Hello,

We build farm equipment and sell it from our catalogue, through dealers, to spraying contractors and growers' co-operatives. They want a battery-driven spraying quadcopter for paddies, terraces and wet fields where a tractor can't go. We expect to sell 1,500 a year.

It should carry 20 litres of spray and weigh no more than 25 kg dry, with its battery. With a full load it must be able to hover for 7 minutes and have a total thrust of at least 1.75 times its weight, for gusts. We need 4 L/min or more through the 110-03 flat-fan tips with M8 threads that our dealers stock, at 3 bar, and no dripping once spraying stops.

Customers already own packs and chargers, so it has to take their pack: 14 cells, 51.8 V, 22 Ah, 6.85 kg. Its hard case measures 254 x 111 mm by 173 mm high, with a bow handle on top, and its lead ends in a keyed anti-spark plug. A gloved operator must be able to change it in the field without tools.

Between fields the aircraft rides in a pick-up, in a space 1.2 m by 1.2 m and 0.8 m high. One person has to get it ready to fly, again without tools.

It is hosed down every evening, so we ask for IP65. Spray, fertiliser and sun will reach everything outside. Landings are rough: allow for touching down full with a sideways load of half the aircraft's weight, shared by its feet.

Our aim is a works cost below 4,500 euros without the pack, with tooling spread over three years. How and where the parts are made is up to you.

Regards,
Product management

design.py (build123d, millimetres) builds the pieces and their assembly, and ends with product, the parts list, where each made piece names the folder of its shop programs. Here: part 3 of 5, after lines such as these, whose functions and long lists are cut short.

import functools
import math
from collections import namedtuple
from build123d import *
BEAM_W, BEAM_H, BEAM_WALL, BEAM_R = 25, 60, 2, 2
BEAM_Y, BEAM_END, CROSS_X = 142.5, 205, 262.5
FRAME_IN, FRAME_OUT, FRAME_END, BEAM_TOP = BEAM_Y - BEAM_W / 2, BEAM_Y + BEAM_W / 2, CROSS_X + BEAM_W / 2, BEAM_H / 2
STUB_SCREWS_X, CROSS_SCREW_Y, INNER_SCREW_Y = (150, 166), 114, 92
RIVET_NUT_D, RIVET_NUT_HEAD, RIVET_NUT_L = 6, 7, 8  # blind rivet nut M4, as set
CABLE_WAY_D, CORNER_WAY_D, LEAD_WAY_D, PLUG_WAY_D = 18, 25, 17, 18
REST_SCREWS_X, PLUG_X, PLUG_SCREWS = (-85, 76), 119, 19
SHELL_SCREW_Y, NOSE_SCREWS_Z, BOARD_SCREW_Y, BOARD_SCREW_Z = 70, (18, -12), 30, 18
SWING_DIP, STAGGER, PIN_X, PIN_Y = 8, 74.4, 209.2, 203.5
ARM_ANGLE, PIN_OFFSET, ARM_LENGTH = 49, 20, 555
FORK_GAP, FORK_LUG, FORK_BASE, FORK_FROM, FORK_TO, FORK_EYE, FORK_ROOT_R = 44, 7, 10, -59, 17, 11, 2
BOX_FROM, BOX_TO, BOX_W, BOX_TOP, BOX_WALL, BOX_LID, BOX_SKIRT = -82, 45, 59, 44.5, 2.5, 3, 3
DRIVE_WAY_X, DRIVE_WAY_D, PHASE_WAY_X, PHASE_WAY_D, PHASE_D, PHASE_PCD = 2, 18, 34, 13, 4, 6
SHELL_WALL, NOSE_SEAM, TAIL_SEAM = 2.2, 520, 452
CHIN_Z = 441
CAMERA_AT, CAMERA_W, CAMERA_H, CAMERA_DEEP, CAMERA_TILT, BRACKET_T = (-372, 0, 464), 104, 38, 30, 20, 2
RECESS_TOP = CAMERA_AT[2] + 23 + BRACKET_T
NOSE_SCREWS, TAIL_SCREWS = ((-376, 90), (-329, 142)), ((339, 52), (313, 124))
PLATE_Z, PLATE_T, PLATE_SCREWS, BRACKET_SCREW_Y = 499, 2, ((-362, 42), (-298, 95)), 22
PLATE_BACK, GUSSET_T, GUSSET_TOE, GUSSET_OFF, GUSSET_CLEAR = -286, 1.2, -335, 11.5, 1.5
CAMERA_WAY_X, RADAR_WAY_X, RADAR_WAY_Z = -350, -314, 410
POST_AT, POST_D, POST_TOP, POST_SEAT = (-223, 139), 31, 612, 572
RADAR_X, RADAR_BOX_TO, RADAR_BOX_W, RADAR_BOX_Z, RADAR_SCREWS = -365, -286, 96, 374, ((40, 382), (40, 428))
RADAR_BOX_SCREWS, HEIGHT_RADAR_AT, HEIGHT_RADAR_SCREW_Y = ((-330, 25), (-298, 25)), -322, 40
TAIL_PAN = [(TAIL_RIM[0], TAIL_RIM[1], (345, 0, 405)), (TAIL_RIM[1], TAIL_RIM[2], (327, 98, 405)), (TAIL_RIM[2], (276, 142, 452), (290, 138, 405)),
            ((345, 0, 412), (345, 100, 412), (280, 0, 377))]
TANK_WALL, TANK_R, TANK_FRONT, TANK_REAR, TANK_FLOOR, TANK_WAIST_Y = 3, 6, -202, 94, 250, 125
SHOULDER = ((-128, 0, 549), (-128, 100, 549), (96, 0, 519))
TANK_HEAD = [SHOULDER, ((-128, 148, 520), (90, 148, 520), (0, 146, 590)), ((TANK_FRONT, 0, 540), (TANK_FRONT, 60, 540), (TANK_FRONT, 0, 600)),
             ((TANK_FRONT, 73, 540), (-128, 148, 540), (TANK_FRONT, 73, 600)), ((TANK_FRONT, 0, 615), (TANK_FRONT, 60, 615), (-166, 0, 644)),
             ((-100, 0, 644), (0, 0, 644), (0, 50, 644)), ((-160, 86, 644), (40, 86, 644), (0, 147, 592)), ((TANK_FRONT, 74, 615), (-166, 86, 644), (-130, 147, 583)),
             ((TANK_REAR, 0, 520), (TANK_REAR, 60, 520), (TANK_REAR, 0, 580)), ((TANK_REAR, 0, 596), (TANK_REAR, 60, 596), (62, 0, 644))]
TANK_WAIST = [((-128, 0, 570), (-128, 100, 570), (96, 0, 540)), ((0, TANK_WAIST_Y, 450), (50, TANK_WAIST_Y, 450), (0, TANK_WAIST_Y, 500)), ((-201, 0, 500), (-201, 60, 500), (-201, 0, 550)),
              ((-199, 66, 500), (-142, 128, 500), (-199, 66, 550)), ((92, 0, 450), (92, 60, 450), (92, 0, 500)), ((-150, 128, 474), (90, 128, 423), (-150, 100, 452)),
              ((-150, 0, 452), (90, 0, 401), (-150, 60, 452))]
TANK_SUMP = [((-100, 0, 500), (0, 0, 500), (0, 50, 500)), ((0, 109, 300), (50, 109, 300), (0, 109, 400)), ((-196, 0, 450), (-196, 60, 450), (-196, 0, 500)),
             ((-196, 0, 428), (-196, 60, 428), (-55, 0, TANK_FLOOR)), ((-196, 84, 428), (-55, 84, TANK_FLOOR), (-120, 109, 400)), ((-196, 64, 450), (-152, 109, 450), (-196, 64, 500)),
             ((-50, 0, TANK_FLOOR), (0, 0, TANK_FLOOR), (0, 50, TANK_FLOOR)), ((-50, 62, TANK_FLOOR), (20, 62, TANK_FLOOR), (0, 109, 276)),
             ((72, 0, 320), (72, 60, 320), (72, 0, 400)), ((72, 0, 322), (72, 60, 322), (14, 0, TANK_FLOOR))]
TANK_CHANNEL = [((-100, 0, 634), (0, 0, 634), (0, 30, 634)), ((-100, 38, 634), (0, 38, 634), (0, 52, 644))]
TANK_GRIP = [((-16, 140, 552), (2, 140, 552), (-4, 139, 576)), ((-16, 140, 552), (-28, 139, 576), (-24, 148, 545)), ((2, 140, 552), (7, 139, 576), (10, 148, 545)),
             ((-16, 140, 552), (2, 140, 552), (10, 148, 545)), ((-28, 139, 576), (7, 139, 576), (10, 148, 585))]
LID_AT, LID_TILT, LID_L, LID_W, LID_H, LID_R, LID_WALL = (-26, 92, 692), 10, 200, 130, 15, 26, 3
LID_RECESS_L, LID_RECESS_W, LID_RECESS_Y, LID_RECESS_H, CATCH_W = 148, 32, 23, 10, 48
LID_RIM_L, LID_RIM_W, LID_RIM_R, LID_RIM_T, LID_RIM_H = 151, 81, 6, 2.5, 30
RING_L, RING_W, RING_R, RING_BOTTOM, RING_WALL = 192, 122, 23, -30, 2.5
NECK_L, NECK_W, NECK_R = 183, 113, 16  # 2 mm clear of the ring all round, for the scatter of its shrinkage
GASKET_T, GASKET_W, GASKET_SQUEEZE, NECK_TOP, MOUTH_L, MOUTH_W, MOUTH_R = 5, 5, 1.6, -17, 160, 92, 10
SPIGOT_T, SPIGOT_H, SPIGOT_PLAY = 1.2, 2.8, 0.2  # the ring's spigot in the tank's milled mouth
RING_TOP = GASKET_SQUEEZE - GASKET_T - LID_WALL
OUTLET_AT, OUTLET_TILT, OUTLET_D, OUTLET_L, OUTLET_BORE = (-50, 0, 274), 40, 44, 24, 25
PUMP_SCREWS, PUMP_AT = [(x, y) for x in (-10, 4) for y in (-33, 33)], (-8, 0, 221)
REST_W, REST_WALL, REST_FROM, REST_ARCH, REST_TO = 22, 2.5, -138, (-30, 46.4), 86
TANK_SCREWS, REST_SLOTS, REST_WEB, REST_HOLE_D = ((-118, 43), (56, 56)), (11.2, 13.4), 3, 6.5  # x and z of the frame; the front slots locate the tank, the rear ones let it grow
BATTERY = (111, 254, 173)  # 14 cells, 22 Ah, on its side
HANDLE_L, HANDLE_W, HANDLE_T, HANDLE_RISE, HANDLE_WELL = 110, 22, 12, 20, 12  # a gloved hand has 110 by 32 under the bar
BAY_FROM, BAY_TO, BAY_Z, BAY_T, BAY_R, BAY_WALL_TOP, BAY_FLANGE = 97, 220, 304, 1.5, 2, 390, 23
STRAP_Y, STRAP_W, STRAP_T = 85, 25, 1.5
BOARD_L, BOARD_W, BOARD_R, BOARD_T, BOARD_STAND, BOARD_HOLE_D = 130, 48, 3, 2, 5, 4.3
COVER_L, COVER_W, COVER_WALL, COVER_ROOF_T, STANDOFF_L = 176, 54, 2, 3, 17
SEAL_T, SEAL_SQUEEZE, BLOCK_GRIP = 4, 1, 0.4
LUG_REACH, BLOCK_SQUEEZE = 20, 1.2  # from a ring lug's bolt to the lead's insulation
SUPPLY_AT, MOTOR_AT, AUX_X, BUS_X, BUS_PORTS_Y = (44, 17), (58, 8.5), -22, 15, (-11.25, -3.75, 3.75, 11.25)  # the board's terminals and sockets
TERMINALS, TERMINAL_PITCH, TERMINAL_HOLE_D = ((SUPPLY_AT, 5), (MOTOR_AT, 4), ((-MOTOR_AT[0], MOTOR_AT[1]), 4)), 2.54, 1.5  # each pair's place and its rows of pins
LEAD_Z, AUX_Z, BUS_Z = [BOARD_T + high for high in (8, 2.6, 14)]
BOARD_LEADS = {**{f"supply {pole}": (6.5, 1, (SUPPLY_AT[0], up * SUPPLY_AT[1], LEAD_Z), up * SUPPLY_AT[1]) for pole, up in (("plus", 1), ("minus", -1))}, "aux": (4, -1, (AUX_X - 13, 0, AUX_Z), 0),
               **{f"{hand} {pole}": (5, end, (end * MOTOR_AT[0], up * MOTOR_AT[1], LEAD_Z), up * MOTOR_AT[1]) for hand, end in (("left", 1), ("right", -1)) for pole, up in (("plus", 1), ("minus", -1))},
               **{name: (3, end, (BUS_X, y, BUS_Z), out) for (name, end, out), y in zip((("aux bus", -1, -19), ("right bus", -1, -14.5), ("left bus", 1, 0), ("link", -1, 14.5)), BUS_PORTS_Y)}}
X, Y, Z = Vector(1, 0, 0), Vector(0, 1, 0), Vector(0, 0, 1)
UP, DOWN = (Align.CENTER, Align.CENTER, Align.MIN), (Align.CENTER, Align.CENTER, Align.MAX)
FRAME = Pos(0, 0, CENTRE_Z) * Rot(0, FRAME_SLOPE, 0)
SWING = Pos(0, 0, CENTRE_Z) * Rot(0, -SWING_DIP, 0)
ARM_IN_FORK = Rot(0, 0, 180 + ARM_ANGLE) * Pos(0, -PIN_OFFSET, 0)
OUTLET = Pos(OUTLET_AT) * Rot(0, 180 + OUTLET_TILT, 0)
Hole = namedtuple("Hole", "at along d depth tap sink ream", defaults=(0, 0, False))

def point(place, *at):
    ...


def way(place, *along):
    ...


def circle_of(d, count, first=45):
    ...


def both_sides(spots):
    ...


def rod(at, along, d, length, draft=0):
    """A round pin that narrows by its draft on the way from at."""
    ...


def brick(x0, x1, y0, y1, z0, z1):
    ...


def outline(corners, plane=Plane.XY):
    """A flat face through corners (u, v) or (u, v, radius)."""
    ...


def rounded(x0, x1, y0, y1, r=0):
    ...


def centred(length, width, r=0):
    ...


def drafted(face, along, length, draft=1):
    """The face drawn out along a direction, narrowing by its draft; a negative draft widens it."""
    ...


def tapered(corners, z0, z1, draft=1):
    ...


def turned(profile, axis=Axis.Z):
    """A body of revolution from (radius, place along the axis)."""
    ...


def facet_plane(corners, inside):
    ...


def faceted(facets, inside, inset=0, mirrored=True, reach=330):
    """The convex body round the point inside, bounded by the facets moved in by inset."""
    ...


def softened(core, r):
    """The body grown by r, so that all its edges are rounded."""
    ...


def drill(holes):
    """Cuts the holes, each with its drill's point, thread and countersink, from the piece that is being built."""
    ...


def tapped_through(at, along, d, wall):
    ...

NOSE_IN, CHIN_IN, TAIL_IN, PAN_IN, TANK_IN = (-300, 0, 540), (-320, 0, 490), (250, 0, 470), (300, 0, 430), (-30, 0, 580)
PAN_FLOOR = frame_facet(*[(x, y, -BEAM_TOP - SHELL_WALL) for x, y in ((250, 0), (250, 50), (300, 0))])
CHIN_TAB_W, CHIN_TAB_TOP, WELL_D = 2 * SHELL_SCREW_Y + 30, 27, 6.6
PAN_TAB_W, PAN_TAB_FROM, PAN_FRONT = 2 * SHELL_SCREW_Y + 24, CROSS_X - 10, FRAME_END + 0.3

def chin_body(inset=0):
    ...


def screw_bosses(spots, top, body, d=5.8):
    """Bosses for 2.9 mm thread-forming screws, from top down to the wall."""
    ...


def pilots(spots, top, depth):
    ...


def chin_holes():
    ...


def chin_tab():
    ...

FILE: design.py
def chin_pockets(grown=0):
    """A pocket in the front, under the boss of each foremost screw."""
    return [rod((x - 3.5, y, NOSE_SEAM - 14 + grown), -Z, 5 + 2 * grown, 30, -1) for x, y in both_sides(NOSE_SCREWS[:1])]


def chin_gussets():
    """A gusset on each side of the tab's screws ties the tab to the floor."""
    top, toe = point(FRAME, -FRAME_END - 1, 0, CHIN_TAB_TOP - 1), Vector(GUSSET_TOE, 0, CHIN_Z + 1)
    crest = Plane((top + toe) / 2, x_dir=top - toe, z_dir=(top - toe).cross(Y))
    web = drafted(outline(centred((top - toe).length + 10, GUSSET_T), crest), -crest.z_dir, 50, -0.9)
    back, under = PLATE_BACK + GUSSET_CLEAR, PLATE_Z - GUSSET_CLEAR
    notch = Solid.extrude(outline([(GUSSET_TOE, under), (back, under, 3), (back + 1, top.Z), (GUSSET_TOE, top.Z)], Plane.XZ.offset(5)), Y * 10)
    return [web.cut(notch).translate((x, y, 0)) & chin_body(1) for x, y in both_sides([(0, SHELL_SCREW_Y - GUSSET_OFF), (0, SHELL_SCREW_Y + GUSSET_OFF)])]


def make_nose_pan(blank=False):
    """The lower nose shell: it hangs on the cross beam and carries the electronics, the camera and the radars."""
    with BuildPart() as pan:
        add(chin_body())
        add(chin_body(SHELL_WALL), mode=Mode.SUBTRACT)
        split(bisect_by=Plane.XY.offset(NOSE_SEAM), keep=Keep.BOTTOM)
        add([chin_tab(), *chin_gussets()])
        add(screw_bosses(NOSE_SCREWS, NOSE_SEAM, chin_body(1)) + screw_bosses(PLATE_SCREWS, PLATE_Z, chin_body(1), 5.4))
        add([rod((x, y, CHIN_Z + 1), Z, 7, 10, 1) for x, y in both_sides(RADAR_BOX_SCREWS)])
        add([backing & chin_body(1) for backing in chin_pockets(1.8)])
        add(chin_pockets(), mode=Mode.SUBTRACT)
        add(pilots(NOSE_SCREWS, NOSE_SEAM, 9) + pilots(PLATE_SCREWS, PLATE_Z, 8.5) + pilots(RADAR_BOX_SCREWS, CHIN_Z + 11, 11), mode=Mode.SUBTRACT)
        add([rod((CAMERA_AT[0], y, RECESS_TOP + SHELL_WALL), -Z, d, SHELL_WALL) for y, d in ((-BRACKET_SCREW_Y, 3.2), (BRACKET_SCREW_Y, 3.2))], mode=Mode.SUBTRACT)
        add([rod((CAMERA_WAY_X, 0, RECESS_TOP + SHELL_WALL), -Z, 7, SHELL_WALL), rod((RADAR_WAY_X, 0, CHIN_Z + SHELL_WALL), -Z, 14, SHELL_WALL)], mode=Mode.SUBTRACT)  # cable ways
        if not blank:
            drill(chin_holes())
    return pan.part


@functools.cache
def pan_body(inset=0):
    return faceted([*TAIL_PAN, PAN_FLOOR], PAN_IN, inset)


def pan_holes():
    return [Hole(point(FRAME, CROSS_X, side * SHELL_SCREW_Y, -BEAM_TOP), way(FRAME, 0, 0, -1), 4.5, SHELL_WALL + 1) for side in (-1, 1)]


def make_tail_pan(blank=False):
    """The lower tail shell."""
    with BuildPart() as pan:
        add(pan_body())
        add(pan_body(SHELL_WALL), mode=Mode.SUBTRACT)
        split(bisect_by=Plane.XY.offset(TAIL_SEAM), keep=Keep.BOTTOM)
        split(bisect_by=Plane(FRAME * Plane.YZ.offset(PAN_FRONT).location), keep=Keep.TOP)
        add(FRAME * tapered(rounded(PAN_TAB_FROM, FRAME_END + 4, -PAN_TAB_W / 2, PAN_TAB_W / 2, 2), -BEAM_TOP, -BEAM_TOP - SHELL_WALL, 0))
        add(FRAME * tapered(rounded(PAN_TAB_FROM - 5, CROSS_X + 8, -TEE_ARM - 3, TEE_ARM + 3, 3), -BEAM_TOP, -BEAM_TOP - SHELL_WALL, 0), mode=Mode.SUBTRACT)
        add(screw_bosses(TAIL_SCREWS, TAIL_SEAM, pan_body(1)))
        add(pilots(TAIL_SCREWS, TAIL_SEAM, 9), mode=Mode.SUBTRACT)
        if not blank:
            drill(pan_holes())
    return pan.part


def post_room():
    return turned([(0, -12), (POST_D / 2 - 4, -12), (POST_D / 2 - 4.7, POST_TOP - POST_SEAT - 2.5, 1.5), (0, POST_TOP - POST_SEAT - 2.5)])


def make_antenna_post():
    r, top = POST_D / 2, POST_TOP - POST_SEAT
    with BuildPart() as post:
        add(turned([(0, -12), (r - 2.3, -12), (r - 2.06, 0), (r, 0), (r - 1.6, top, 3), (0, top)]))
        add(post_room(), mode=Mode.SUBTRACT)
    return post.part


def make_antenna():
    """Helical satellite antenna."""
    with BuildPart() as antenna:
        add(turned([(0, -10), (4, -10), (4, -6), (10, -6), (9, POST_TOP - POST_SEAT - 2.5), (0, POST_TOP - POST_SEAT - 2.5)]))
    return antenna.part


PLATE_OUTLINE = [(-368, -60, 6), (-368, 60, 6), (-330, 118, 6), (PLATE_BACK, 118, 6), (PLATE_BACK, -118, 6), (-330, -118, 6)]
PLATE_HOLE_D, PLATE_WAYS = 3.2, [(CAMERA_WAY_X, 0, 11.5), (-295, 0, 11.5)]


def make_equipment_plate():
    with BuildPart() as plate:
        extrude(outline(PLATE_OUTLINE), amount=PLATE_T)
        add([rod((x, y, 0), Z, d, PLATE_T) for x, y, d in [*[(x, y, PLATE_HOLE_D) for x, y in both_sides(PLATE_SCREWS)], *PLATE_WAYS]], mode=Mode.SUBTRACT)
    return plate.part


def module_sockets(length, count):
    return [(length / 2 - 6, (k - (count - 1) / 2) * 9) for k in range(count)]


def module(length, width, height, sockets):
    """A potted module on an adhesive damping pad, with a row of keyed, sealed sockets in its top."""
    with BuildPart() as case:
        add([tapered(centred(length - 4, width - 4, 2), 0, 2, 0), tapered(centred(length, width, 3), 2, height, 2)])
        add([brick(x - 3, x + 3, y - 3, y + 3, height - 4, height) for x, y in module_sockets(length, sockets)], mode=Mode.SUBTRACT)
    return case.part


BRACKET_W, BRACKET_EAR, BRACKET_EAR_R, BRACKET_TOP, BRACKET_HOLES = 34, 9, 4, RECESS_TOP - CAMERA_AT[2], (4.3, 2.3)
WAVE_WASHER = (4.3, 9, 0.5)  # DIN 137 M4


def make_camera_bracket():
    """A U whose ears the camera's screws clamp; its origin is on the tilt axis."""
    top, half = BRACKET_TOP, CAMERA_W / 2
    with BuildPart() as bracket:
        out = half + BRACKET_T
        extrude(outline([(-out, -BRACKET_EAR), (-half, -BRACKET_EAR), (-half, top - BRACKET_T, BRACKET_T), (half, top - BRACKET_T, BRACKET_T), (half, -BRACKET_EAR), (out, -BRACKET_EAR),
                         (out, top, 2 * BRACKET_T), (-out, top, 2 * BRACKET_T)], Plane.YZ), amount=BRACKET_W, both=True)
        extrude(outline(rounded(-BRACKET_W / 2, BRACKET_W / 2, -BRACKET_EAR, 2 * top, BRACKET_EAR_R), Plane.XZ), amount=out + 1, both=True, mode=Mode.INTERSECT)
        add([rod((0, -out, 0), Y, BRACKET_HOLES[0], 2 * out), *[rod((0, y, top), -Z, BRACKET_HOLES[1], BRACKET_T) for y in (-BRACKET_SCREW_Y, BRACKET_SCREW_Y)]], mode=Mode.SUBTRACT)
    return bracket.part


def make_camera():
    with BuildPart() as camera:
        with BuildSketch(Plane.YZ):
            RectangleRounded(CAMERA_W, CAMERA_H, 16)
        extrude(amount=CAMERA_DEEP / 2, both=True)
        extrude(outline(octagon(-19, 19, -CAMERA_H / 2 - 2, CAMERA_H / 2 + 2, 3), Plane.YZ), amount=4, both=True)
        with BuildSketch(Plane.YZ.offset(-CAMERA_DEEP / 2)):
            SlotOverall(CAMERA_W - 10, CAMERA_H - 10)
            Circle(10, mode=Mode.SUBTRACT)
            Circle(7)
        extrude(amount=2.5, mode=Mode.SUBTRACT)
        add([rod((0, side * CAMERA_W / 2, 0), -side * Y, 4, 10) for side in (-1, 1)], mode=Mode.SUBTRACT)
    return camera.part


def make_lamp():
    with BuildPart() as lamp:
        add(turned([(0, 0), (9, 0), (9, -1.5), (6, -2.4), (0, -2.4)], Axis.X))
    return lamp.part


def radar_box_room():
    return tapered(rounded(RADAR_X + 2.5, RADAR_BOX_TO - 2.5, 2.5 - RADAR_BOX_W / 2, RADAR_BOX_W / 2 - 2.5, 1.5), RADAR_BOX_Z, CHIN_Z - 2.5, 0.6)


RADAR = Pos(RADAR_X, 0, RADAR_BOX_Z) * Rot(0, 0.6, 0) * Pos(0, 0, -RADAR_BOX_Z)
HEIGHT_RADAR_Z = RADAR_BOX_Z + 20


def radar_box_holes():
    return [Hole((RADAR_X, 0, RADAR_WAY_Z), X, 8, 5), *[Hole(point(RADAR, 0, side * y, z), way(RADAR, 1, 0, 0), 3.2, 4) for y, z in RADAR_SCREWS for side in (-1, 1)]]


def make_radar_box(blank=False):
    """Open below for the height radar; the forward radar is screwed to its front."""
    with BuildPart() as box:
        add(tapered(rounded(RADAR_X, RADAR_BOX_TO, -RADAR_BOX_W / 2, RADAR_BOX_W / 2, 3), RADAR_BOX_Z, CHIN_Z, 0.6))
        add(radar_box_room(), mode=Mode.SUBTRACT)
        for x, y in both_sides([(HEIGHT_RADAR_AT, HEIGHT_RADAR_SCREW_Y)]):
            add([rod((x, y, CHIN_Z - 2), -Z, 7.2, CHIN_Z - 2 - HEIGHT_RADAR_Z, 0.6), tapered(rounded(x - 1.2, x + 1.2, min(y, y * 1.16), max(y, y * 1.16)), CHIN_Z - 2, HEIGHT_RADAR_Z + 2, 0.6)])
            add([rod((x, y, HEIGHT_RADAR_Z), Z, 2.35, 9), rod((x, y, CHIN_Z), -Z, 4.2, 28, 0.6)], mode=Mode.SUBTRACT)
        add([rod((x, y, CHIN_Z), -Z, d, 2.5) for x, y, d in [*[(x, y, 3.2) for x, y in both_sides(RADAR_BOX_SCREWS)], (RADAR_WAY_X, 0, 14)]], mode=Mode.SUBTRACT)
        if not blank:
            drill(radar_box_holes())
    return box.part


STRIP_T, STRIP_PITCH = 4, RADAR_SCREWS[1][1] - RADAR_SCREWS[0][1]
STRIP_OUTLINE = centred(STRIP_PITCH + 9, 8.5, 2)


def strip_holes():
    return [tapped_through((end * STRIP_PITCH / 2, 0, 0), Z, 3, STRIP_T) for end in (-1, 1)]


def make_nut_strip():
    """Takes two of the radar's screws inside the box, where no spanner has room."""
    with BuildPart() as strip:
        extrude(outline(STRIP_OUTLINE), amount=STRIP_T)
        drill(strip_holes())
    return strip.part


def make_forward_radar():
    """A radome with a screw in each corner and a chin for the lead, on a base plate."""
    with BuildPart() as radar:
        add(drafted(outline(rounded(-48, 48, 355, 438, 5), Plane.YZ), -X, 4, 0))
        add(drafted(outline([(-35, 371, 6), (-17, 371, 3), (-10, 364, 3), (10, 364, 3), (17, 371, 3), (35, 371, 6), (35, 434, 6), (-35, 434, 6)], Plane.YZ.offset(-4)), -X, 15, 5))
        add([rod((-10, 0, 366), -Z, 9, 14), rod((-10, 0, 352), -Z, 4, 15), *[rod((-4, side * 32, 362), -X, 5.5, 1.8) for side in (-1, 1)]])
        add([rod((-19, side * 29, z), X, 5, 2) for z in (377, 428) for side in (-1, 1)], mode=Mode.SUBTRACT)
        add([rod((0, side * y, z), -X, 3.2, 4) for y, z in RADAR_SCREWS for side in (-1, 1)], mode=Mode.SUBTRACT)
    return radar.part


def make_height_radar():
    with BuildPart() as radar:
        add([tapered(centred(60, 89, 6), 0, -3, 0), tapered(centred(60, 68, 6), -3, -19, 3)])
        add([rod((0, side * HEIGHT_RADAR_SCREW_Y, 0), -Z, 3.2, 3) for side in (-1, 1)], mode=Mode.SUBTRACT)
    return radar.part


# ---------------------------------------------------------------- tank

def lid_place(side):
    return Pos(LID_AT[0], side * LID_AT[1], LID_AT[2]) * Rot(-side * LID_TILT, 0, 0)


def octagon(x0, x1, y0, y1, cut):
    return [(x0 + cut, y0), (x1 - cut, y0), (x1, y0 + cut), (x1, y1 - cut), (x1 - cut, y1), (x0 + cut, y1), (x0, y1 - cut), (x0, y0 + cut)]


def tank_grips(grown=0):
    """A hollow for the fingers in each side, closed at the top under the neck"""
    grip = softened(faceted(TANK_GRIP, (-4, 160, 565), TANK_R, mirrored=False, reach=60), TANK_R + grown)
    return [grip, grip.mirror(Plane.XZ)]


def tank_neck():
    """The right neck. Its outer wall stands upright, so that it leaves the mould"""
    x, y, cut, top = NECK_L / 2 - TANK_R, NECK_W / 2 - TANK_R, NECK_R - TANK_R, NECK_TOP - TANK_R
    lean = math.tan(math.radians(LID_TILT + 0.5))
    rim = [Vector(*c, top) for c in octagon(-x, x, -y, y + (RING_BOTTOM - top) * lean, cut)]
    walls = [(a, b, a + Vector(0, lean * (min(a.Y, b.Y) > 0), -1) * 50) for a, b in zip(rim, rim[1:] + rim[:1])]
    facets = [*walls, rim[:3], [p - Z * 65 for p in rim[:3]]]
    return lid_place(1) * softened(faceted(facets, (0, 0, top - 20), mirrored=False), TANK_R)


@functools.cache
def tank_hull():
    flat = OUTLET_D / 2 - 4
    with BuildPart() as body:
        add(softened(faceted(TANK_HEAD, TANK_IN, TANK_R), TANK_R))
        add(softened(faceted(TANK_CHANNEL, (-50, 0, 660), TANK_R, reach=200), TANK_R), mode=Mode.SUBTRACT)
        add(softened(faceted(TANK_WAIST, (-30, 0, 490), TANK_R), TANK_R))
        add(softened(faceted(TANK_SUMP, (-30, 0, 400), TANK_R), TANK_R))
        add([tank_neck(), tank_neck().mirror(Plane.XZ)])
        add(softened(Solid.extrude(OUTLET * outline(octagon(-flat, flat, -flat, flat, 10), Plane.XY.offset(OUTLET_L - TANK_R)), Z * 50), TANK_R))
    return body.part.solid()


def tank_body():
    return tank_hull().cut(*tank_grips()).solid()


def tank_room():
    return tank_hull().offset_3d([], -TANK_WALL, kind=Kind.ARC).cut(*tank_grips(TANK_WALL)).solid()


def mouth(grown=0):
    """The outline of the filling mouth, or one that runs round it."""
    return centred(MOUTH_L + 2 * grown, MOUTH_W + 2 * grown, MOUTH_R + grown)


def tank_holes():
    return [Hole(point(OUTLET, 0, 0, OUTLET_L), way(OUTLET, 0, 0, -1), OUTLET_BORE, TANK_WALL + 2)]


def make_tank():
    with BuildPart() as tank:
        add(tank_body())
        add(tank_room(), mode=Mode.SUBTRACT)
        add([lid_place(side) * tapered(mouth(SPIGOT_T + SPIGOT_PLAY), NECK_TOP + 1, NECK_TOP - TANK_WALL - 1, 0) for side in (-1, 1)], mode=Mode.SUBTRACT)
        drill(tank_holes())
    return tank.part


CATCH_GRIP, CATCH_T, CATCH_GAP, BARB_W, BARB_H = 2, 2.2, 1.5, 24, 6.5
CATCH_IN, RING_LIP, RING_LIP_H = RING_L / 2 + 0.5, 3.5, 2.5  # the lip keeps the gasket in place


def ring_room():
    return tapered(centred(RING_L - 2 * RING_WALL, RING_W - 2 * RING_WALL, RING_R - RING_WALL), RING_BOTTOM, RING_TOP - RING_WALL, 0.6)


def ring_mouth():
    return tapered(mouth(0.1), RING_TOP, NECK_TOP - SPIGOT_H, 0.6)


def make_neck_ring():
    """Its spigot centres it in the milled mouth, and it is hot-plate welded on the neck's top; the gasket seals on it, and the lid's catches hook under its barbs."""
    with BuildPart() as ring:
        add(tapered(centred(RING_L, RING_W, RING_R), RING_BOTTOM, RING_TOP, 0.6))
        add(ring_room(), mode=Mode.SUBTRACT)
        add([tapered(mouth(3.2), RING_TOP - 1, NECK_TOP, 0.6), tapered(mouth(SPIGOT_T), NECK_TOP, NECK_TOP - SPIGOT_H, 3)])
        add(ring_mouth(), mode=Mode.SUBTRACT)
        add(tapered(mouth(RING_LIP), RING_TOP, RING_TOP + RING_LIP_H, 2))
        add(tapered(mouth(1.6), RING_TOP + RING_LIP_H, RING_TOP - 1.2, 1), mode=Mode.SUBTRACT)
        for end in (-1, 1):
            wall, edge = end * (RING_L / 2 - 0.5), end * (CATCH_IN + CATCH_GRIP)
            barb = Solid.extrude(outline([(wall, RING_BOTTOM), (edge, RING_BOTTOM), (edge, RING_BOTTOM + 1), (wall, RING_BOTTOM + BARB_H)], Plane.XZ.offset(BARB_W)), Y * 2 * BARB_W)
            add(barb & tapered(centred(2 * RING_L, BARB_W), RING_BOTTOM, RING_TOP, 1))
    return ring.part


def lid_recesses(grown=0):
    return [tapered(rounded(-LID_RECESS_L / 2 - grown, LID_RECESS_L / 2 + grown, y - LID_RECESS_W / 2 - grown, y + LID_RECESS_W / 2 + grown, 4 + grown), 0, -LID_RECESS_H - grown, 3) for y in (-LID_RECESS_Y, LID_RECESS_Y)]


def lid_room():
    return tapered(centred(LID_L - 2 * LID_WALL, LID_W - 2 * LID_WALL, LID_R - LID_WALL), -LID_H, -LID_WALL, 1)


def lid_rim():
    """It hangs in the strainer and stiffens the lid, so that the long sides press the gasket too."""
    inside = centred(LID_RIM_L - 2 * LID_RIM_T, LID_RIM_W - 2 * LID_RIM_T, LID_RIM_R - LID_RIM_T)
    return tapered(centred(LID_RIM_L, LID_RIM_W, LID_RIM_R), -1, -LID_RIM_H, 0.6) - tapered(inside, -1, -LID_RIM_H, -0.6)


CATCH_PAD_X, CATCH_PAD_W, CATCH_PAD_H = LID_L / 2 - 5.5, 7, 1.2
CATCH_ROOT, CATCH_TIP, VENT_X, VENT_D = -LID_WALL, (LID_L / 2 + 10, RING_BOTTOM - 7), 55, 6


def catch_inside(end):
    """The catch's inner face, from its root down to the barb and out along the finger lip."""
    return [(end * x, z) for x, z in ((CATCH_IN - 0.3, CATCH_ROOT), (CATCH_IN + 0.05, RING_BOTTOM - 3), CATCH_TIP)]


def catch_room(end):
    """The gap in the skirt in which a catch hangs, and all that lies outside it."""
    side = outline([*catch_inside(end), (end * LID_L, CATCH_TIP[1]), (end * LID_L, CATCH_ROOT)], Plane.XZ.offset(CATCH_W / 2 + CATCH_GAP))
    return Solid.extrude(side, Y * (CATCH_W + 2 * CATCH_GAP))


def lid_catch(end):
    root, knee, tip = catch_inside(end)
    side = [(root[0], -1), root, knee, tip, (tip[0], tip[1] + CATCH_T), (knee[0] + end * CATCH_T, knee[1] + CATCH_T - 0.5), (root[0] + end * (CATCH_T + 0.3), CATCH_ROOT), (root[0] + end * (CATCH_T + 0.3), -1)]
    plan = [(end * x, up * y) for up, edge in ((1, 1), (-1, -1)) for x, y in ((CATCH_IN - 1, CATCH_W / 2), (CATCH_IN + CATCH_T + 0.2, CATCH_W / 2), (CATCH_TIP[0] + 1, CATCH_W / 2 - 5))[::edge]]
    with BuildPart() as catch:
        extrude(outline(side, Plane.XZ), amount=CATCH_W / 2, both=True)
        extrude(outline(plan), amount=-CATCH_TIP[1], both=True, mode=Mode.INTERSECT)
        add(brick(-LID_L, LID_L, -BARB_W / 2 - 2.5, BARB_W / 2 + 2.5, RING_BOTTOM, RING_BOTTOM + BARB_H), mode=Mode.SUBTRACT)
    return catch.part


def make_tank_lid():
    """Eight ribs in the skirt centre it on the ring; a finger under the lip frees each catch with 13 N."""
    with BuildPart() as lid:
        add(tapered(centred(LID_L, LID_W, LID_R), -LID_H, 0, 1))
        fillet(lid.faces().sort_by(Axis.Z)[-1].edges(), 1.5)
        add(lid_room(), mode=Mode.SUBTRACT)
        add([*lid_recesses(LID_WALL), lid_rim()])
        add(lid_recesses(), mode=Mode.SUBTRACT)
        for angle, half, spread in ((0, RING_L / 2, 32), (90, RING_W / 2, 60)):
            rib = outline([(half - 0.1, -1.5), (half + 0.1, 4 - LID_H), (half + 1.9, -LID_H), (half + 2.4, -LID_H), (half + 2.4, -1.5)], Plane.XZ.offset(1))
            rib = Solid.extrude(rib, Y * 2) & tapered(centred(2 * LID_L, 1.6), -1, -LID_H - 1, 1)
            add([rib.translate((0, y, 0)).rotate(Axis.Z, angle + turn) for y in (-spread, spread) for turn in (0, 180)])
        for end in (-1, 1):
            add(catch_room(end), mode=Mode.SUBTRACT)
            add([lid_catch(end), tapered(centred(CATCH_PAD_W, CATCH_W + 10, 1), -0.5, CATCH_PAD_H, 5).translate(end * CATCH_PAD_X * X)])
        add(rod((VENT_X, LID_RECESS_Y, -LID_RECESS_H), -Z, VENT_D, LID_WALL), mode=Mode.SUBTRACT)
    return lid.part


def make_lid_gasket():
    """A narrow bead of closed-cell EPDM foam, ASTM D1056 2A1, round the lip of the neck ring."""
    with BuildPart() as gasket:
        extrude(outline(mouth(RING_LIP + GASKET_W)), amount=GASKET_T)
        extrude(outline(mouth(RING_LIP)), amount=GASKET_T, mode=Mode.SUBTRACT)
    return gasket.part


def make_strainer():
    """Mesh basket that hangs in the neck ring."""
    with BuildPart() as basket:
        add([tapered(centred(MOUTH_L + 2.4, MOUTH_W + 2.4, MOUTH_R + 1.2), RING_TOP - 0.2, RING_TOP - 1.2, 0), tapered(centred(MOUTH_L - 1, MOUTH_W - 1, MOUTH_R), RING_TOP - 1.2, -60, 3)])
        add(tapered(centred(MOUTH_L - 3, MOUTH_W - 3, MOUTH_R - 1), RING_TOP, -59, 3), mode=Mode.SUBTRACT)
        add([brick(x, x + 8, -36, 36, -61, -58) for x in range(-64, 60, 12)], mode=Mode.SUBTRACT)
    return basket.part


def make_vent():
    with BuildPart() as vent:
        add(turned([(1, -5), (VENT_D / 2 - 0.5, -5), (VENT_D / 2 + 0.8, -LID_WALL), (VENT_D / 2 + 0.2, -LID_WALL), (VENT_D / 2 + 0.2, 0), (6, 0), (6, 3, 1), (1, 3)]))
    return vent.part


def rest_top():
    return Plane(FRAME.inverse() * facet_plane(SHOULDER, (0, 0, 0)).location)


def rest_rooms():
    """The cells, and on both sides of a web the slots that take the tank's bosses."""
    half, top, (front, rear) = REST_W / 2 - REST_WALL, rest_top(), [x for x, _ in TANK_SCREWS]
    past = [slot / 2 + REST_WALL + 0.5 for slot in REST_SLOTS]
    spans = [(REST_FROM + REST_WALL, front - past[0]), (front + past[0], -70), (-68, REST_ARCH[0] - REST_WALL), (rear + past[1], REST_TO - 4)]
    rooms = [tapered(rounded(x0, x1, -half, half, 1.5), 72, BEAM_TOP + 3, 0.6) for x0, x1 in spans]
    for (x, z), slot in zip(TANK_SCREWS, REST_SLOTS):
        grown = (72 - z) * math.tan(math.radians(0.6))
        rooms += [tapered(rounded(x - slot / 2 - grown, x + slot / 2 + grown, *sorted((side * (REST_WEB / 2 - grown), side * (REST_W / 2 + 3))), 0.5), 72, BEAM_TOP + 3, 0.6) for side in (-1, 1)]
    return rooms + [tapered(rounded(REST_ARCH[0], REST_ARCH[1], -half, half, 1.5), 72, BEAM_TOP, 0.6).split(top.offset(-7.5), Keep.TOP)]


def rest_holes():
    return [Hole((x, REST_WEB / 2 + 0.2, z), -Y, REST_HOLE_D, REST_WEB + 1.5) for x, z in TANK_SCREWS]

def make_tank_rest(blank=False):
    """Stands on a side beam and carries the tank's shoulder; two of the tank's bosses drop into its slots. On the left they are screwed to the webs.
    On the right they stand 3 clear, and shoulder screws slide in the webs' holes: the tank may be 1% wider or narrower, and its walls aren't pulled."""
    top = rest_top()
    with BuildPart() as rest:
        add(tapered(rounded(REST_FROM, REST_TO, -REST_W / 2, REST_W / 2, 3), 72, BEAM_TOP, 0.6))
        split(bisect_by=top, keep=Keep.BOTTOM)
        add(tapered(rounded(*REST_ARCH, -REST_W, REST_W), BEAM_TOP, 72, 2).split(top.offset(-10), Keep.BOTTOM), mode=Mode.SUBTRACT)
        add(tapered(rounded(REST_TO - 3.6, REST_TO - 0.3, -8, 8), 66, 80, 1))
        add(rest_rooms(), mode=Mode.SUBTRACT)
        add([rod((x, 0, BEAM_TOP), Z, 4.5, 3) for x in REST_SCREWS_X], mode=Mode.SUBTRACT)
        if not blank:
            drill(rest_holes())
    return rest.part


FILTER_PORT = OUTLET_L + 26


def make_outlet_filter():
    """Spin-weld flange with a ribbed filter bowl, an open spigot that stands in the outlet, a side port, and a blind one opposite."""
    r = OUTLET_D / 2
    with BuildPart() as cap:
        add(turned([(r - 4, OUTLET_L), (r - 4, OUTLET_L + 1), (r + 5, OUTLET_L + 1), (r + 5, OUTLET_L + 14, 2), (15, OUTLET_L + 14), (15, FILTER_PORT + 12, 3), (0, FILTER_PORT + 12), (0, FILTER_PORT + 8),
                    (10, FILTER_PORT + 8), (10, OUTLET_L - 8), (OUTLET_BORE / 2 - 0.2, OUTLET_L - 8), (OUTLET_BORE / 2 - 0.2, OUTLET_L)]))
        with Locations((0, 0, OUTLET_L + 6.5)):
            with PolarLocations(r + 5.5, 18):
                Box(3, 4, 11)
        add([rod((0, side * 12, FILTER_PORT), side * Y, 19, 11) for side in (-1, 1)])
        add([rod((0, -23, FILTER_PORT), -Y, 22, 3), rod((0, -26, FILTER_PORT), -Y, 15, 5)])
        add(rod((0, 0, FILTER_PORT), Y, 12, 23), mode=Mode.SUBTRACT)
    return cap.part


BARB_L, ELBOW_L, ELBOW_MOUTH, METER_PORTS, METER_MOUTH = 24.5, 48, 23, (48, 32), 20


def make_hose_barb():
    with BuildPart() as barb:
        with BuildSketch():
            RegularPolygon(10, 6, major_radius=False)
        extrude(amount=12)
        add(turned([(0, -8), (6, -8), (6, 12), (3.6, 12), *[(r, z + dz) for z in (13, 19) for r, dz in ((3.6, 0), (4.2, 0.5), (3.6, 5.5))], (0, BARB_L)]))
        add(rod((0, 0, -8), Z, 5.5, 40), mode=Mode.SUBTRACT)
    return barb.part


BOSS_D, BOSS_H, LONG_BOSS_H, TANK_PIN_D, TANK_PIN_L, TANK_WASHER = 13, 13, BEAM_Y - REST_WEB / 2 - TANK_WAIST_Y, 5, 10, (4.3, 10, 1.6)
PUMP_FOOT, PUMP_PORT_X = TANK_FLOOR - BOSS_H - PUMP_AT[2], -16
SOCKETS = {"Pump plug": (12, (66, 0, 8)), "Meter plug": (8, (11, -16, 0))}  # thread and place of each unit's keyed socket, which faces the tail
SOCKET_THREAD_L = 8


def unit_socket(plug):
    d, at = SOCKETS[plug]
    return rod(at, X, d, SOCKET_THREAD_L)


def round_plug(d):
    """A moulded plug with a knurled coupling nut, on the lead that stays in the frame."""
    with BuildPart() as plug:
        add(turned([(d / 2, 0), (d / 2 + 1.5, 0, 0.5), (d / 2 + 1.5, SOCKET_THREAD_L + 2), (d / 2 + 0.5, SOCKET_THREAD_L + 2), (d / 2 + 0.5, 2 * d), (d / 2 - 1, 3 * d), (0, 3 * d), (0, SOCKET_THREAD_L + 0.5), (d / 2, SOCKET_THREAD_L + 0.5)], Axis.X))
    return plug.part


def socket_thread(plug):
    d, at = SOCKETS[plug]
    return thread(True, d, at, Vector(at) + X * SOCKET_THREAD_L, 1)


def make_pump():
    """Brushless diaphragm pump: head in front, motor behind, an ear on each side."""
    with BuildPart() as pump:
        add([drafted(outline(centred(46, 50, 9), Plane.YZ.offset(-30)), X, 34, 0), turned([(0, 4), (19, 4), (19, 14), (23, 14), (23, 66, 4), (0, 66)], Axis.X)])
        add([brick(-14, 18, -39, 39, PUMP_FOOT - 3, PUMP_FOOT), rod((PUMP_PORT_X, -32, -2), Y, 17, 64), unit_socket("Pump plug")])
        add([rod((-30, y, z), -X, 6, 2) for y, z in both_sides([(-16, 18), (16, 18)])] + [rod((-30, 0, 0), -X, 26, 3, 15)])  # the head's screws and valve cover
        add([rod((x - PUMP_AT[0], y, PUMP_FOOT), -Z, 4.5, 3) for x, y in PUMP_SCREWS] + [rod((PUMP_PORT_X, side * 32, -2), -side * Y, 12, 9) for side in (-1, 1)], mode=Mode.SUBTRACT)
    return pump.part


def make_pump_elbow():
    with BuildPart() as elbow:
        add([rod((0, -8, 0), Y, 12, 8), rod((0, 0, 0), Y, 16, ELBOW_L + 5), rod((9, ELBOW_L, 0), -X, 18, ELBOW_MOUTH + 9), rod((0, 22, 0), Y, 19, 3), rod((0, 27, 0), Y, 20, 11)])
        add([rod((0, -8, 0), Y, 8, ELBOW_L + 10), rod((2, ELBOW_L, 0), -X, 10, ELBOW_MOUTH + 2)], mode=Mode.SUBTRACT)
    return elbow.part


def make_flow_meter():
    """Turbine meter with two push-in outlets that point to the tail."""
    with BuildPart() as meter:
        add([rod((0, 8, 0), -Y, 12, 8), rod((0, 0, 0), -Y, 13, 56), brick(-11, 11, -23, -9, -9, 9), unit_socket("Meter plug"), *[rod((-8, -y, 0), X, 15, METER_MOUTH + 8) for y in METER_PORTS]])
        add([rod((0, 8, 0), -Y, 7, METER_PORTS[0] + 9), *[rod((-5, -y, 0), X, 8, METER_MOUTH + 5) for y in METER_PORTS]], mode=Mode.SUBTRACT)
    return meter.part


def tank_boss(high):
    """Spun onto the outside of the tank, so that no screw hole reaches the liquid."""
    with BuildPart() as boss:
        add(turned([(2, -high), (5, -high), (5.5, -2), (BOSS_D / 2, -2), (BOSS_D / 2, 0), (0, 0), (0, -1), (2, -1)]))
    return boss.part


TEE_REACH, TEE_ARM, TEE_Z, TEE_BRANCH = 14.5, 14, 12, 18


def make_hose_tee():
    """Push-in tee with a mounting eye."""
    with BuildPart() as tee:
        add([rod((-TEE_REACH, -TEE_ARM, TEE_Z), Y, 14, 2 * TEE_ARM), rod((-TEE_REACH, 0, TEE_Z), Z, 13, TEE_BRANCH), brick(-TEE_REACH, 6, -6, 6, 0, 3), brick(-TEE_REACH, 4 - TEE_REACH, -6, 6, 0, TEE_Z)])
        add([rod((-TEE_REACH, -TEE_ARM, TEE_Z), Y, BUNDLE["hose"][0], 2 * TEE_ARM), rod((-TEE_REACH, 0, TEE_Z), Z, 8, TEE_BRANCH), rod((0, 0, 0), Z, 4.5, 3)], mode=Mode.SUBTRACT)
    return tee.part


# ---------------------------------------------------------------- battery and power

BAY_IN, BAY_FLANGE_X = FRAME_IN - BAY_T, (94.5, 198)
BATTERY_BACK = BAY_FROM + BAY_T + BATTERY[0]


def strap_slots():
    return [rounded(BATTERY_BACK - 1.5, BATTERY_BACK + STRAP_T + 0.5, y - STRAP_W / 2 - 1.5, y + STRAP_W / 2 + 1.5, 1) for y in (-STRAP_Y, STRAP_Y)]


def bay_side():
    """The flat of a side wall, in x and z, up to the bend onto the beam."""
    a, b = [point(FRAME, x, 0, BEAM_TOP - BAY_R) for x in BAY_FLANGE_X]
    low, gap = BAY_Z + BAY_T + BAY_R, BAY_T + BAY_R + 0.5
    a2, b2 = [point(FRAME, x, 0, BEAM_TOP - BAY_R - 8) for x in BAY_FLANGE_X]
    return [(BAY_FROM + gap, low), (BAY_TO - gap, low), (BAY_TO - gap, BAY_WALL_TOP), (b2.X, BAY_WALL_TOP + 14), (b2.X, b2.Z), (b.X, b.Z), (a.X, a.Z), (a2.X, a2.Z), (BAY_FROM + gap, a2.Z - 20)]


def bay_flange_holes(side):
    return [*[(x, 4.5) for x in (*STUB_SCREWS_X, PLUG_X - PLUG_SCREWS, PLUG_X + PLUG_SCREWS)], *[(PLUG_X, PLUG_WAY_D)] * (side < 0)]


def bend_section(u, v, du, dv, plane):
    """A quarter ring about (u, v), toward du and dv."""
    def arc(r):
        return [(u + du * r, v), (u + du * r, v + dv * r, r * 0.9999), (u, v + dv * r)]
    return outline([*arc(BAY_R + BAY_T), *arc(BAY_R)[::-1]], plane)


def make_battery_bay():
    low, gap, edge = BAY_Z + BAY_T + BAY_R, BAY_T + BAY_R + 0.5, BAY_IN - BAY_R
    with BuildPart() as bay:
        add([brick(BAY_FROM + gap, BAY_TO - gap, -edge, edge, BAY_Z, BAY_Z + BAY_T), brick(BAY_FROM + gap - 0.5, BAY_TO - gap + 0.5, 0.5 - edge, edge - 0.5, BAY_Z, BAY_Z + BAY_T)])
        for x, end in ((BAY_FROM, -1), (BAY_TO, 1)):
            extrude(bend_section(x - end * (gap - 0.5), low, end, -1, Plane.XZ), amount=edge - 0.5, both=True)
            add(brick(*sorted((x, x - end * BAY_T)), 0.5 - edge, edge - 0.5, low, BAY_WALL_TOP))
        for side in (-1, 1):
            extrude(bend_section(side * edge, low, side, -1, Plane.YZ.offset(BAY_FROM + gap)), amount=BAY_TO - BAY_FROM - 2 * gap, dir=X)
            extrude(outline(bay_side(), Plane.XZ.offset(-side * BAY_IN)), amount=BAY_T, dir=side * Y)
            add(FRAME * Solid.extrude(bend_section(side * (FRAME_IN + BAY_R), BEAM_TOP - BAY_R, -side, 1, Plane.YZ.offset(BAY_FLANGE_X[0])), X * (BAY_FLANGE_X[1] - BAY_FLANGE_X[0])))
            add(FRAME * brick(*BAY_FLANGE_X, *sorted((side * (FRAME_IN + BAY_R), side * (FRAME_IN + BAY_FLANGE))), BEAM_TOP, BEAM_TOP + BAY_T))
            add([FRAME * rod((x, side * BEAM_Y, BEAM_TOP), Z, d, BAY_T) for x, d in bay_flange_holes(side)], mode=Mode.SUBTRACT)
        add([tapered(slot, BAY_Z, BAY_Z + BAY_T, 0) for slot in strap_slots()], mode=Mode.SUBTRACT)
    return bay.part


BATTERY_X, PAD = BAY_FROM + BAY_T + BATTERY[0] / 2, (100, 30, 12)
PAD_OUTLINE = centred(*PAD[:2], 5)


def make_battery_pad():
    """Soft closed-cell EPDM foam, ASTM D1056 2A1: it steadies the pack against the bay's front with 40 to 100 N."""
    with BuildPart() as pad:
        extrude(outline(PAD_OUTLINE), amount=PAD[2])
    return pad.part


def make_battery():
    with BuildPart() as pack:
        Box(*BATTERY, align=UP)
        fillet(pack.edges(), 6)
        top, half = BATTERY[2], HANDLE_L / 2
        add(tapered(centred(BATTERY[0] - 20, HANDLE_L - 2, 8), top, top - HANDLE_WELL, 5), mode=Mode.SUBTRACT)
        bow = [(half + HANDLE_T, top), (half + HANDLE_T, top + HANDLE_RISE + HANDLE_T, 18), (-half - HANDLE_T, top + HANDLE_RISE + HANDLE_T, 18), (-half - HANDLE_T, top),
               (-half, top), (-half, top + HANDLE_RISE, 8), (half, top + HANDLE_RISE, 8), (half, top)]
        bar = Solid.extrude(outline(bow, Plane.YZ.offset(-HANDLE_W / 2)), X * HANDLE_W)
        add(bar.fillet(4, [edge for edge in bar.edges() if edge.center().Z > top + 1 and abs(edge.center().X) > 1]))
    return pack.part


def make_battery_strap():
    """Over the pack, through a slot in the bay's floor and round its front wall."""
    top = BAY_Z + BAY_T + BATTERY[2]

    def loop(t):
        return outline([(BATTERY_BACK + t, BAY_Z - t, 0.5 + t), (BATTERY_BACK + t, top + t, 6 + t), (BAY_FROM + BAY_T - t, top + t, 6 + t), (BAY_FROM + BAY_T - t, BAY_WALL_TOP + 20), (BAY_FROM - t, BAY_WALL_TOP + 0.5),
                        (BAY_FROM - t, BAY_Z - t, BAY_R + BAY_T + t)], Plane.XZ)

    with BuildPart() as strap:
        extrude(loop(STRAP_T), amount=STRAP_W / 2, both=True)
        extrude(loop(0), amount=STRAP_W / 2, both=True, mode=Mode.SUBTRACT)
        add([brick(BATTERY_X - 30, BATTERY_X + 45, -STRAP_W / 2, STRAP_W / 2, top + STRAP_T, top + 2 * STRAP_T), brick(BATTERY_X - 42, BATTERY_X - 30, -STRAP_W / 2 - 2, STRAP_W / 2 + 2, top, top + 3 * STRAP_T)])
    return strap.part


def make_power_socket():
    with BuildPart() as socket:
        add([tapered(centred(2 * PLUG_SCREWS + 10, 21, 3), 0, 3, 0), tapered(centred(27, 20, 3), 3, 40, 0)])
        add(rod((0, 0, 0), -Z, PLUG_WAY_D - 0.3, BAY_T + BEAM_WALL + 1))  # the spigot keeps the leads off the metal
        add([rod((x, side * 10, z), side * Y, 4, 1, 20) for x in (-6, 6) for z in (18, 31) for side in (-1, 1)])  # the rivets of its two shells
        add([tapered(centred(22, 14, 2), 40, 26, 0), rod((0, 0, 14), -Z, PLUG_WAY_D - 2, 20), *[rod((x, 0, 0), Z, 4.5, 3) for x in (-PLUG_SCREWS, PLUG_SCREWS)]], mode=Mode.SUBTRACT)
    return socket.part


def make_battery_plug():
    with BuildPart() as plug:
        add([tapered(centred(22.04, 14.04, 2.02), 26, 40, 0), tapered(centred(26, 18, 3), 40, 66, 2)])
    return plug.part


def terminal_pins(x, y, rows):
    """The square of holes for a press-fit terminal, from its middle outward."""
    offsets = [(k - (rows - 1) / 2) * TERMINAL_PITCH for k in range(rows)]
    return [(x + u, y + v) for u, v in sorted(((u, v) for u in offsets for v in offsets), key=lambda spot: math.hypot(*spot))]


def make_distribution_board():
    with BuildPart() as board:
        extrude(outline(centred(BOARD_L, BOARD_W, BOARD_R)), amount=BOARD_T)
        add([rod((x, y, 0), Z, BOARD_HOLE_D, BOARD_T) for x, y in BOARD_SCREWS], mode=Mode.SUBTRACT)
        add([rod((*pin, 0), Z, TERMINAL_HOLE_D, BOARD_T) for (x, y), rows in TERMINALS for up in (-1, 1) for pin in terminal_pins(x, up * y, rows)], mode=Mode.SUBTRACT)
    return board.part


COVER_RIM, COVER_ROOF = SEAL_T - SEAL_SQUEEZE - BOARD_STAND, BOARD_T + STANDOFF_L
COVER_TOP = COVER_ROOF + COVER_ROOF_T
BOARD_SCREWS = [(x, y) for x in (-BOARD_SCREW_Y, BOARD_SCREW_Y) for y in (-BOARD_SCREW_Z, BOARD_SCREW_Z)]


def cover_room():
    return tapered(centred(COVER_L - 2 * COVER_WALL, COVER_W - 2 * COVER_WALL, 2), COVER_RIM, COVER_ROOF, 1)


def cover_windows():
    return tapered(centred(COVER_L + 10, COVER_W - 10), COVER_RIM, COVER_ROOF - 0.2, 1)


def make_board_cover():
    """Screwed to the board's standoffs, it presses the seals on the beam and round the leads."""
    with BuildPart() as cover:
        add(tapered(centred(COVER_L, COVER_W, 2 + COVER_WALL), COVER_RIM, COVER_TOP, 1))
        fillet(cover.faces().sort_by(Axis.Z)[-1].edges(), 1.5)
        add([cover_room(), cover_windows(), *[rod((x, y, COVER_ROOF), Z, 4.3, COVER_ROOF_T) for x, y in BOARD_SCREWS]], mode=Mode.SUBTRACT)
    return cover.part


SEAL_FROM, SEAL_STRAP_W, SEAL_STRAP_T = MOTOR_AT[0] + LUG_REACH + 3, 8, 1.2


def seal_ways():
    return [rod((end * BOARD_L / 2, y, LEAD_Z), end * X, d - 0.3, COVER_L / 2) for d, end, _, y in BOARD_LEADS.values()]


def seal_blocks(z0, z1):
    """A block at each end of the cover, from z0 to z1; they stand beyond the lugs, on the leads' insulation."""
    blocks = [rounded(*sorted((end * SEAL_FROM, end * (COVER_L / 2 - COVER_WALL + BLOCK_GRIP))), COVER_WALL - BLOCK_GRIP - COVER_W / 2, COVER_W / 2 - COVER_WALL + BLOCK_GRIP, 2) for end in (-1, 1)]
    return [tapered(block, z0, z1, 0.6) for block in blocks]


def make_board_seal():
    """A frame of soft EPDM, 30 Shore A, under the cover's rim, with a block at each end."""
    with BuildPart() as seal:
        add(tapered(centred(COVER_L + 1, COVER_W + 1, 4.5), -BOARD_STAND, SEAL_T - BOARD_STAND, 2))
        add(seal_blocks(1 - BOARD_STAND, LEAD_Z))
        add([tapered(centred(2 * SEAL_FROM - 1, BOARD_W - 2, 2), -BOARD_STAND, 0, -2), *seal_ways()], mode=Mode.SUBTRACT)
    return seal.part


def make_cover_seal():
    """The blocks' upper halves, of 60 Shore A, on a strap."""
    top = COVER_ROOF + BLOCK_SQUEEZE
    with BuildPart() as seal:
        add(seal_blocks(LEAD_Z, top))
        add(tapered(centred(2 * SEAL_FROM + 2, SEAL_STRAP_W), COVER_ROOF - SEAL_STRAP_T, COVER_ROOF, 2))
        add(seal_ways(), mode=Mode.SUBTRACT)
    return seal.part


def make_standoff():
    """Its stud holds the board, and the cover's screw goes into its top."""
    with BuildPart() as standoff:
        with BuildSketch():
            RegularPolygon(3.5, 6, major_radius=False)
        extrude(amount=STANDOFF_L)
        add(rod((0, 0, 0), -Z, 4, 15))
        add(rod((0, 0, STANDOFF_L), -Z, 4, 10), mode=Mode.SUBTRACT)
    return standoff.part


# The lines of an arm: diameter, across, up. The hose is 6 x 4 polyurethane; it loses 0.1 bar on the way to its nozzle.
BUNDLE = {"hose": (6, 0, -3.6), "plus": (5, 2.9, 1.4), "minus": (5, -2.9, 1.4), "bus": (3, 0, 5.3)}
GROMMETS = {"Corner grommet": (CORNER_WAY_D, 3), "Lead sleeve": (LEAD_WAY_D, 68), "Drive grommet": (DRIVE_WAY_D, 10)}  # hole, length
INSERTS = {"Fork grommet": (CABLE_WAY_D, FORK_BASE, list(BUNDLE.values())), "Phase grommet": (PHASE_WAY_D, BOX_LID, [(PHASE_D, *at) for at in circle_of(PHASE_PCD, 3, 0)])}  # hole, length, lines
INSERT_HEAD = 5


def grommet(hole, length):
    """A thin rubber sleeve with a flange, tight in its hole."""
    r = hole / 2
    with BuildPart() as sleeve:
        add(turned([(r - 0.7, 1, 0.5), (r + 1.2, 1), (r + 1.2, 0), (r + 0.15, 0), (r + 0.15, 0.6 - length), (r - 0.2, -length), (r - 0.7, -length)]))
    return sleeve.part


def sealing_insert(hole, length, lines):
    """A rubber plug, tight in its hole, with a tight bore for each line: it seals on them, and takes their pull. Its head lines the next wall."""
    r = hole / 2
    with BuildPart() as plug:
        add(turned([(0, INSERT_HEAD), (r + 1.2, INSERT_HEAD, 1), (r + 1.2, 0), (r + 0.35, 0), (r + 0.35, 0.6 - length), (r - 0.2, -length), (0, -length)]))
        add([rod((x, y, INSERT_HEAD), -Z, d - 0.2, length + INSERT_HEAD) for d, x, y in lines], mode=Mode.SUBTRACT)
    return plug.part


# ---------------------------------------------------------------- standard fasteners

HEADS = {"ISO4762": {4: (7, 4, 3), 5: (8.5, 5, 4)}, "ISO7380": {3: (5.7, 1.65, 2), 4: (7.6, 2.2, 2.5), 5: (9.5, 2.75, 3), 6: (10.5, 3.3, 4)}, "ISO10642": {5: (11.2, 3.1, 3)}, "TAPPING": {2.9: (5.5, 2.4, 1.8)}}
NUTS = {3: (5.5, 2.4, 4), 4: (7, 3.2, 5), 5: (8, 4.7, 6.2), 6: (10, 5.2, 7)}


def screw(standard, d, length):
    across, high, key = HEADS[standard][d]
    r, top = across / 2, 0 if standard == "ISO10642" else high
    head = {"ISO4762": [(r, 0), (r, high - 0.1 * d), (r - 0.1 * d, high)], "ISO7380": [(r, 0), (r, 0.15 * high), (0.8 * r, 0.6 * high), (0.45 * r, high)],
            "ISO10642": [(r, 0)], "TAPPING": [(r, 0), (r, 0.55 * high), (0.65 * r, high)]}[standard]
    tip = [(0.3, -length), (d / 2, 0.8 * d - length)] if standard == "TAPPING" else [(0.38 * d, -length), (d / 2, 0.12 * d - length)]
    with BuildPart() as one:
        add(turned([(0, -length), *tip, (d / 2, top - high), *head, (0, top)]))
        with BuildSketch(Plane.XY.offset(top)):
            RegularPolygon(key / 2, 6, major_radius=False)
        extrude(amount=-0.6 * high, mode=Mode.SUBTRACT)
    return one.part


def make_rivet_nut():
    """As set: flush with the beam, its shank folded out into a collar behind the wall."""
    r, head, thread_from = RIVET_NUT_D / 2, RIVET_NUT_HEAD / 2, 4.5 - RIVET_NUT_L
    collar = [(r, -BEAM_WALL), (r + 1, -BEAM_WALL, 0.4), (r + 1, thread_from, 0.4), (r, thread_from)]
    with BuildPart() as nut:
        add(turned([(2.35, 0), (head, 0), (r, r - head), *collar, (r, 0.4 - RIVET_NUT_L), (r - 0.4, -RIVET_NUT_L), (2, -RIVET_NUT_L), (2, thread_from), (2.35, thread_from)]))
    return nut.part


def shoulder_screw(d, length, thread_d, thread_l, head_d, head_h):
    with BuildPart() as bolt:
        add(turned([(0, head_h), (head_d / 2 - 0.5, head_h), (head_d / 2, head_h - 0.5), (head_d / 2, 0), (d / 2 - 0.01, 0), (d / 2 - 0.01, -length), (thread_d / 2, -length),
                    (thread_d / 2, 0.5 - length - thread_l), (thread_d / 2 - 0.5, -length - thread_l), (0, -length - thread_l)]))
        with BuildSketch(Plane.XY.offset(head_h)):
            RegularPolygon(2, 6, major_radius=False)
        extrude(amount=-3, mode=Mode.SUBTRACT)
    return bolt.part


def lock_nut(d):
    flats, high, top = NUTS[d]
    with BuildPart() as nut:
        with BuildSketch():
            RegularPolygon(flats / 2, 6, major_radius=False)
        extrude(amount=high)
        Cylinder(0.46 * flats, top, align=UP)
        Cylinder(d / 2, top, align=UP, mode=Mode.SUBTRACT)
    return nut.part


# ---------------------------------------------------------------- where each copy stands

CORNERS = {"front left": (True, -1), "front right": (True, 1), "rear left": (False, -1), "rear right": (False, 1)}
PLACES, NAMES = {}, {}
SCREWS = {"Cap screw": "ISO4762", "Button screw": "ISO7380", "Countersunk screw": "ISO10642", "Tapping screw": "TAPPING"}


def place(piece, role, *spots):
    """Notes copies of a piece, and the role by which joins and the order of assembly call them."""
    for spot in spots:
        PLACES.setdefault(piece, []).append(spot)
        NAMES.setdefault(role, []).append(f"{piece}-{len(PLACES[piece])}")


def named(*roles):
    return [name for role in roles for name in NAMES[role]]


def one(role):
    return NAMES[role][0]


def facing(frame, at, out):
    """The place of a screw or nut that bears at a point of the frame, its head toward out."""
    return frame * Plane(Vector(at), z_dir=Vector(out)).location


def copies(piece, shape):
    return [spot * shape for spot in PLACES[piece]]


def fork_place(corner):
    front, side = CORNERS[corner]
    return SWING * Rot(0, 0 if front else 180, 0) * Pos(-PIN_X, side * PIN_Y, STAGGER) * Rot(0 if side < 0 else 180, 0, 0)


def arm_place(corner):
    return fork_place(corner) * ARM_IN_FORK


def upright(corner):
    """1 where the fork's own z points up, -1 where the fork is turned over."""
    return 1 if way(fork_place(corner), 0, 0, 1).Z > 0 else -1


def drive_place(corner):
    """Each drive is turned about its tube until it is level across the arm."""
    out = way(arm_place(corner), 1, 0, 0)
    return Plane(point(arm_place(corner), ARM_LENGTH, 0, 0), x_dir=out, z_dir=Z - out * out.Z).location


def drive_roll(corner):
    up = way(arm_place(corner).inverse() * drive_place(corner), 0, 0, 1)
    return math.degrees(math.atan2(-up.Y, up.Z))


def spin(corner):
    """1 for a rotor that turns anticlockwise, seen from above."""
    return -upright(corner)


def cross_place(front):
    return FRAME * Rot(0, 0, 90 if front else -90) * Pos(0, CROSS_X, 0)


def board_place(front):
    return cross_place(front) * Pos(0, -BEAM_W / 2 - BOARD_STAND, 0) * Rot(90, 0, 0) * Rot(0, 0, 180 * front)


def tee_place(front):
    return cross_place(front) * Pos(0, 0, -BEAM_TOP) * Rot(0, 0, 90) * Rot(180, 0, 0)


# Electronics on the nose plate: size and sockets, place. The two small ones stand on the front halves of their neighbours.
MODULES = {"Flight controller": ((48, 72, 20, 5), (-322, 0)), "Power module": ((40, 56, 20, 3), (-322, 70)), "Bus hub": ((40, 56, 14, 6), (-322, -70)),
           "Radio receiver": ((22, 48, 10, 3), (-330, -70)), "Satellite receiver": ((22, 48, 12, 3), (-330, 70))}
MODULE_ON = {"Radio receiver": "Bus hub", "Satellite receiver": "Power module"}
MODULE_Z = {name: PLATE_Z + PLATE_T + (MODULES[MODULE_ON[name]][0][2] if name in MODULE_ON else 0) for name in MODULES}
ORIGIN, PUMP, CAMERA = Location(), Pos(PUMP_AT), Pos(CAMERA_AT)
ELBOW, METER = PUMP * Pos(PUMP_PORT_X, 32, -2) * Rot(0, 16, 0), PUMP * Pos(PUMP_PORT_X, -32, -2)
BARB_PLACE = facing(OUTLET, (0, 23, FILTER_PORT), Y)
PLUG = FRAME * Pos(PLUG_X, -BEAM_Y, BEAM_TOP + BAY_T)
HEIGHT_RADAR = Pos(HEIGHT_RADAR_AT, 0, HEIGHT_RADAR_Z)
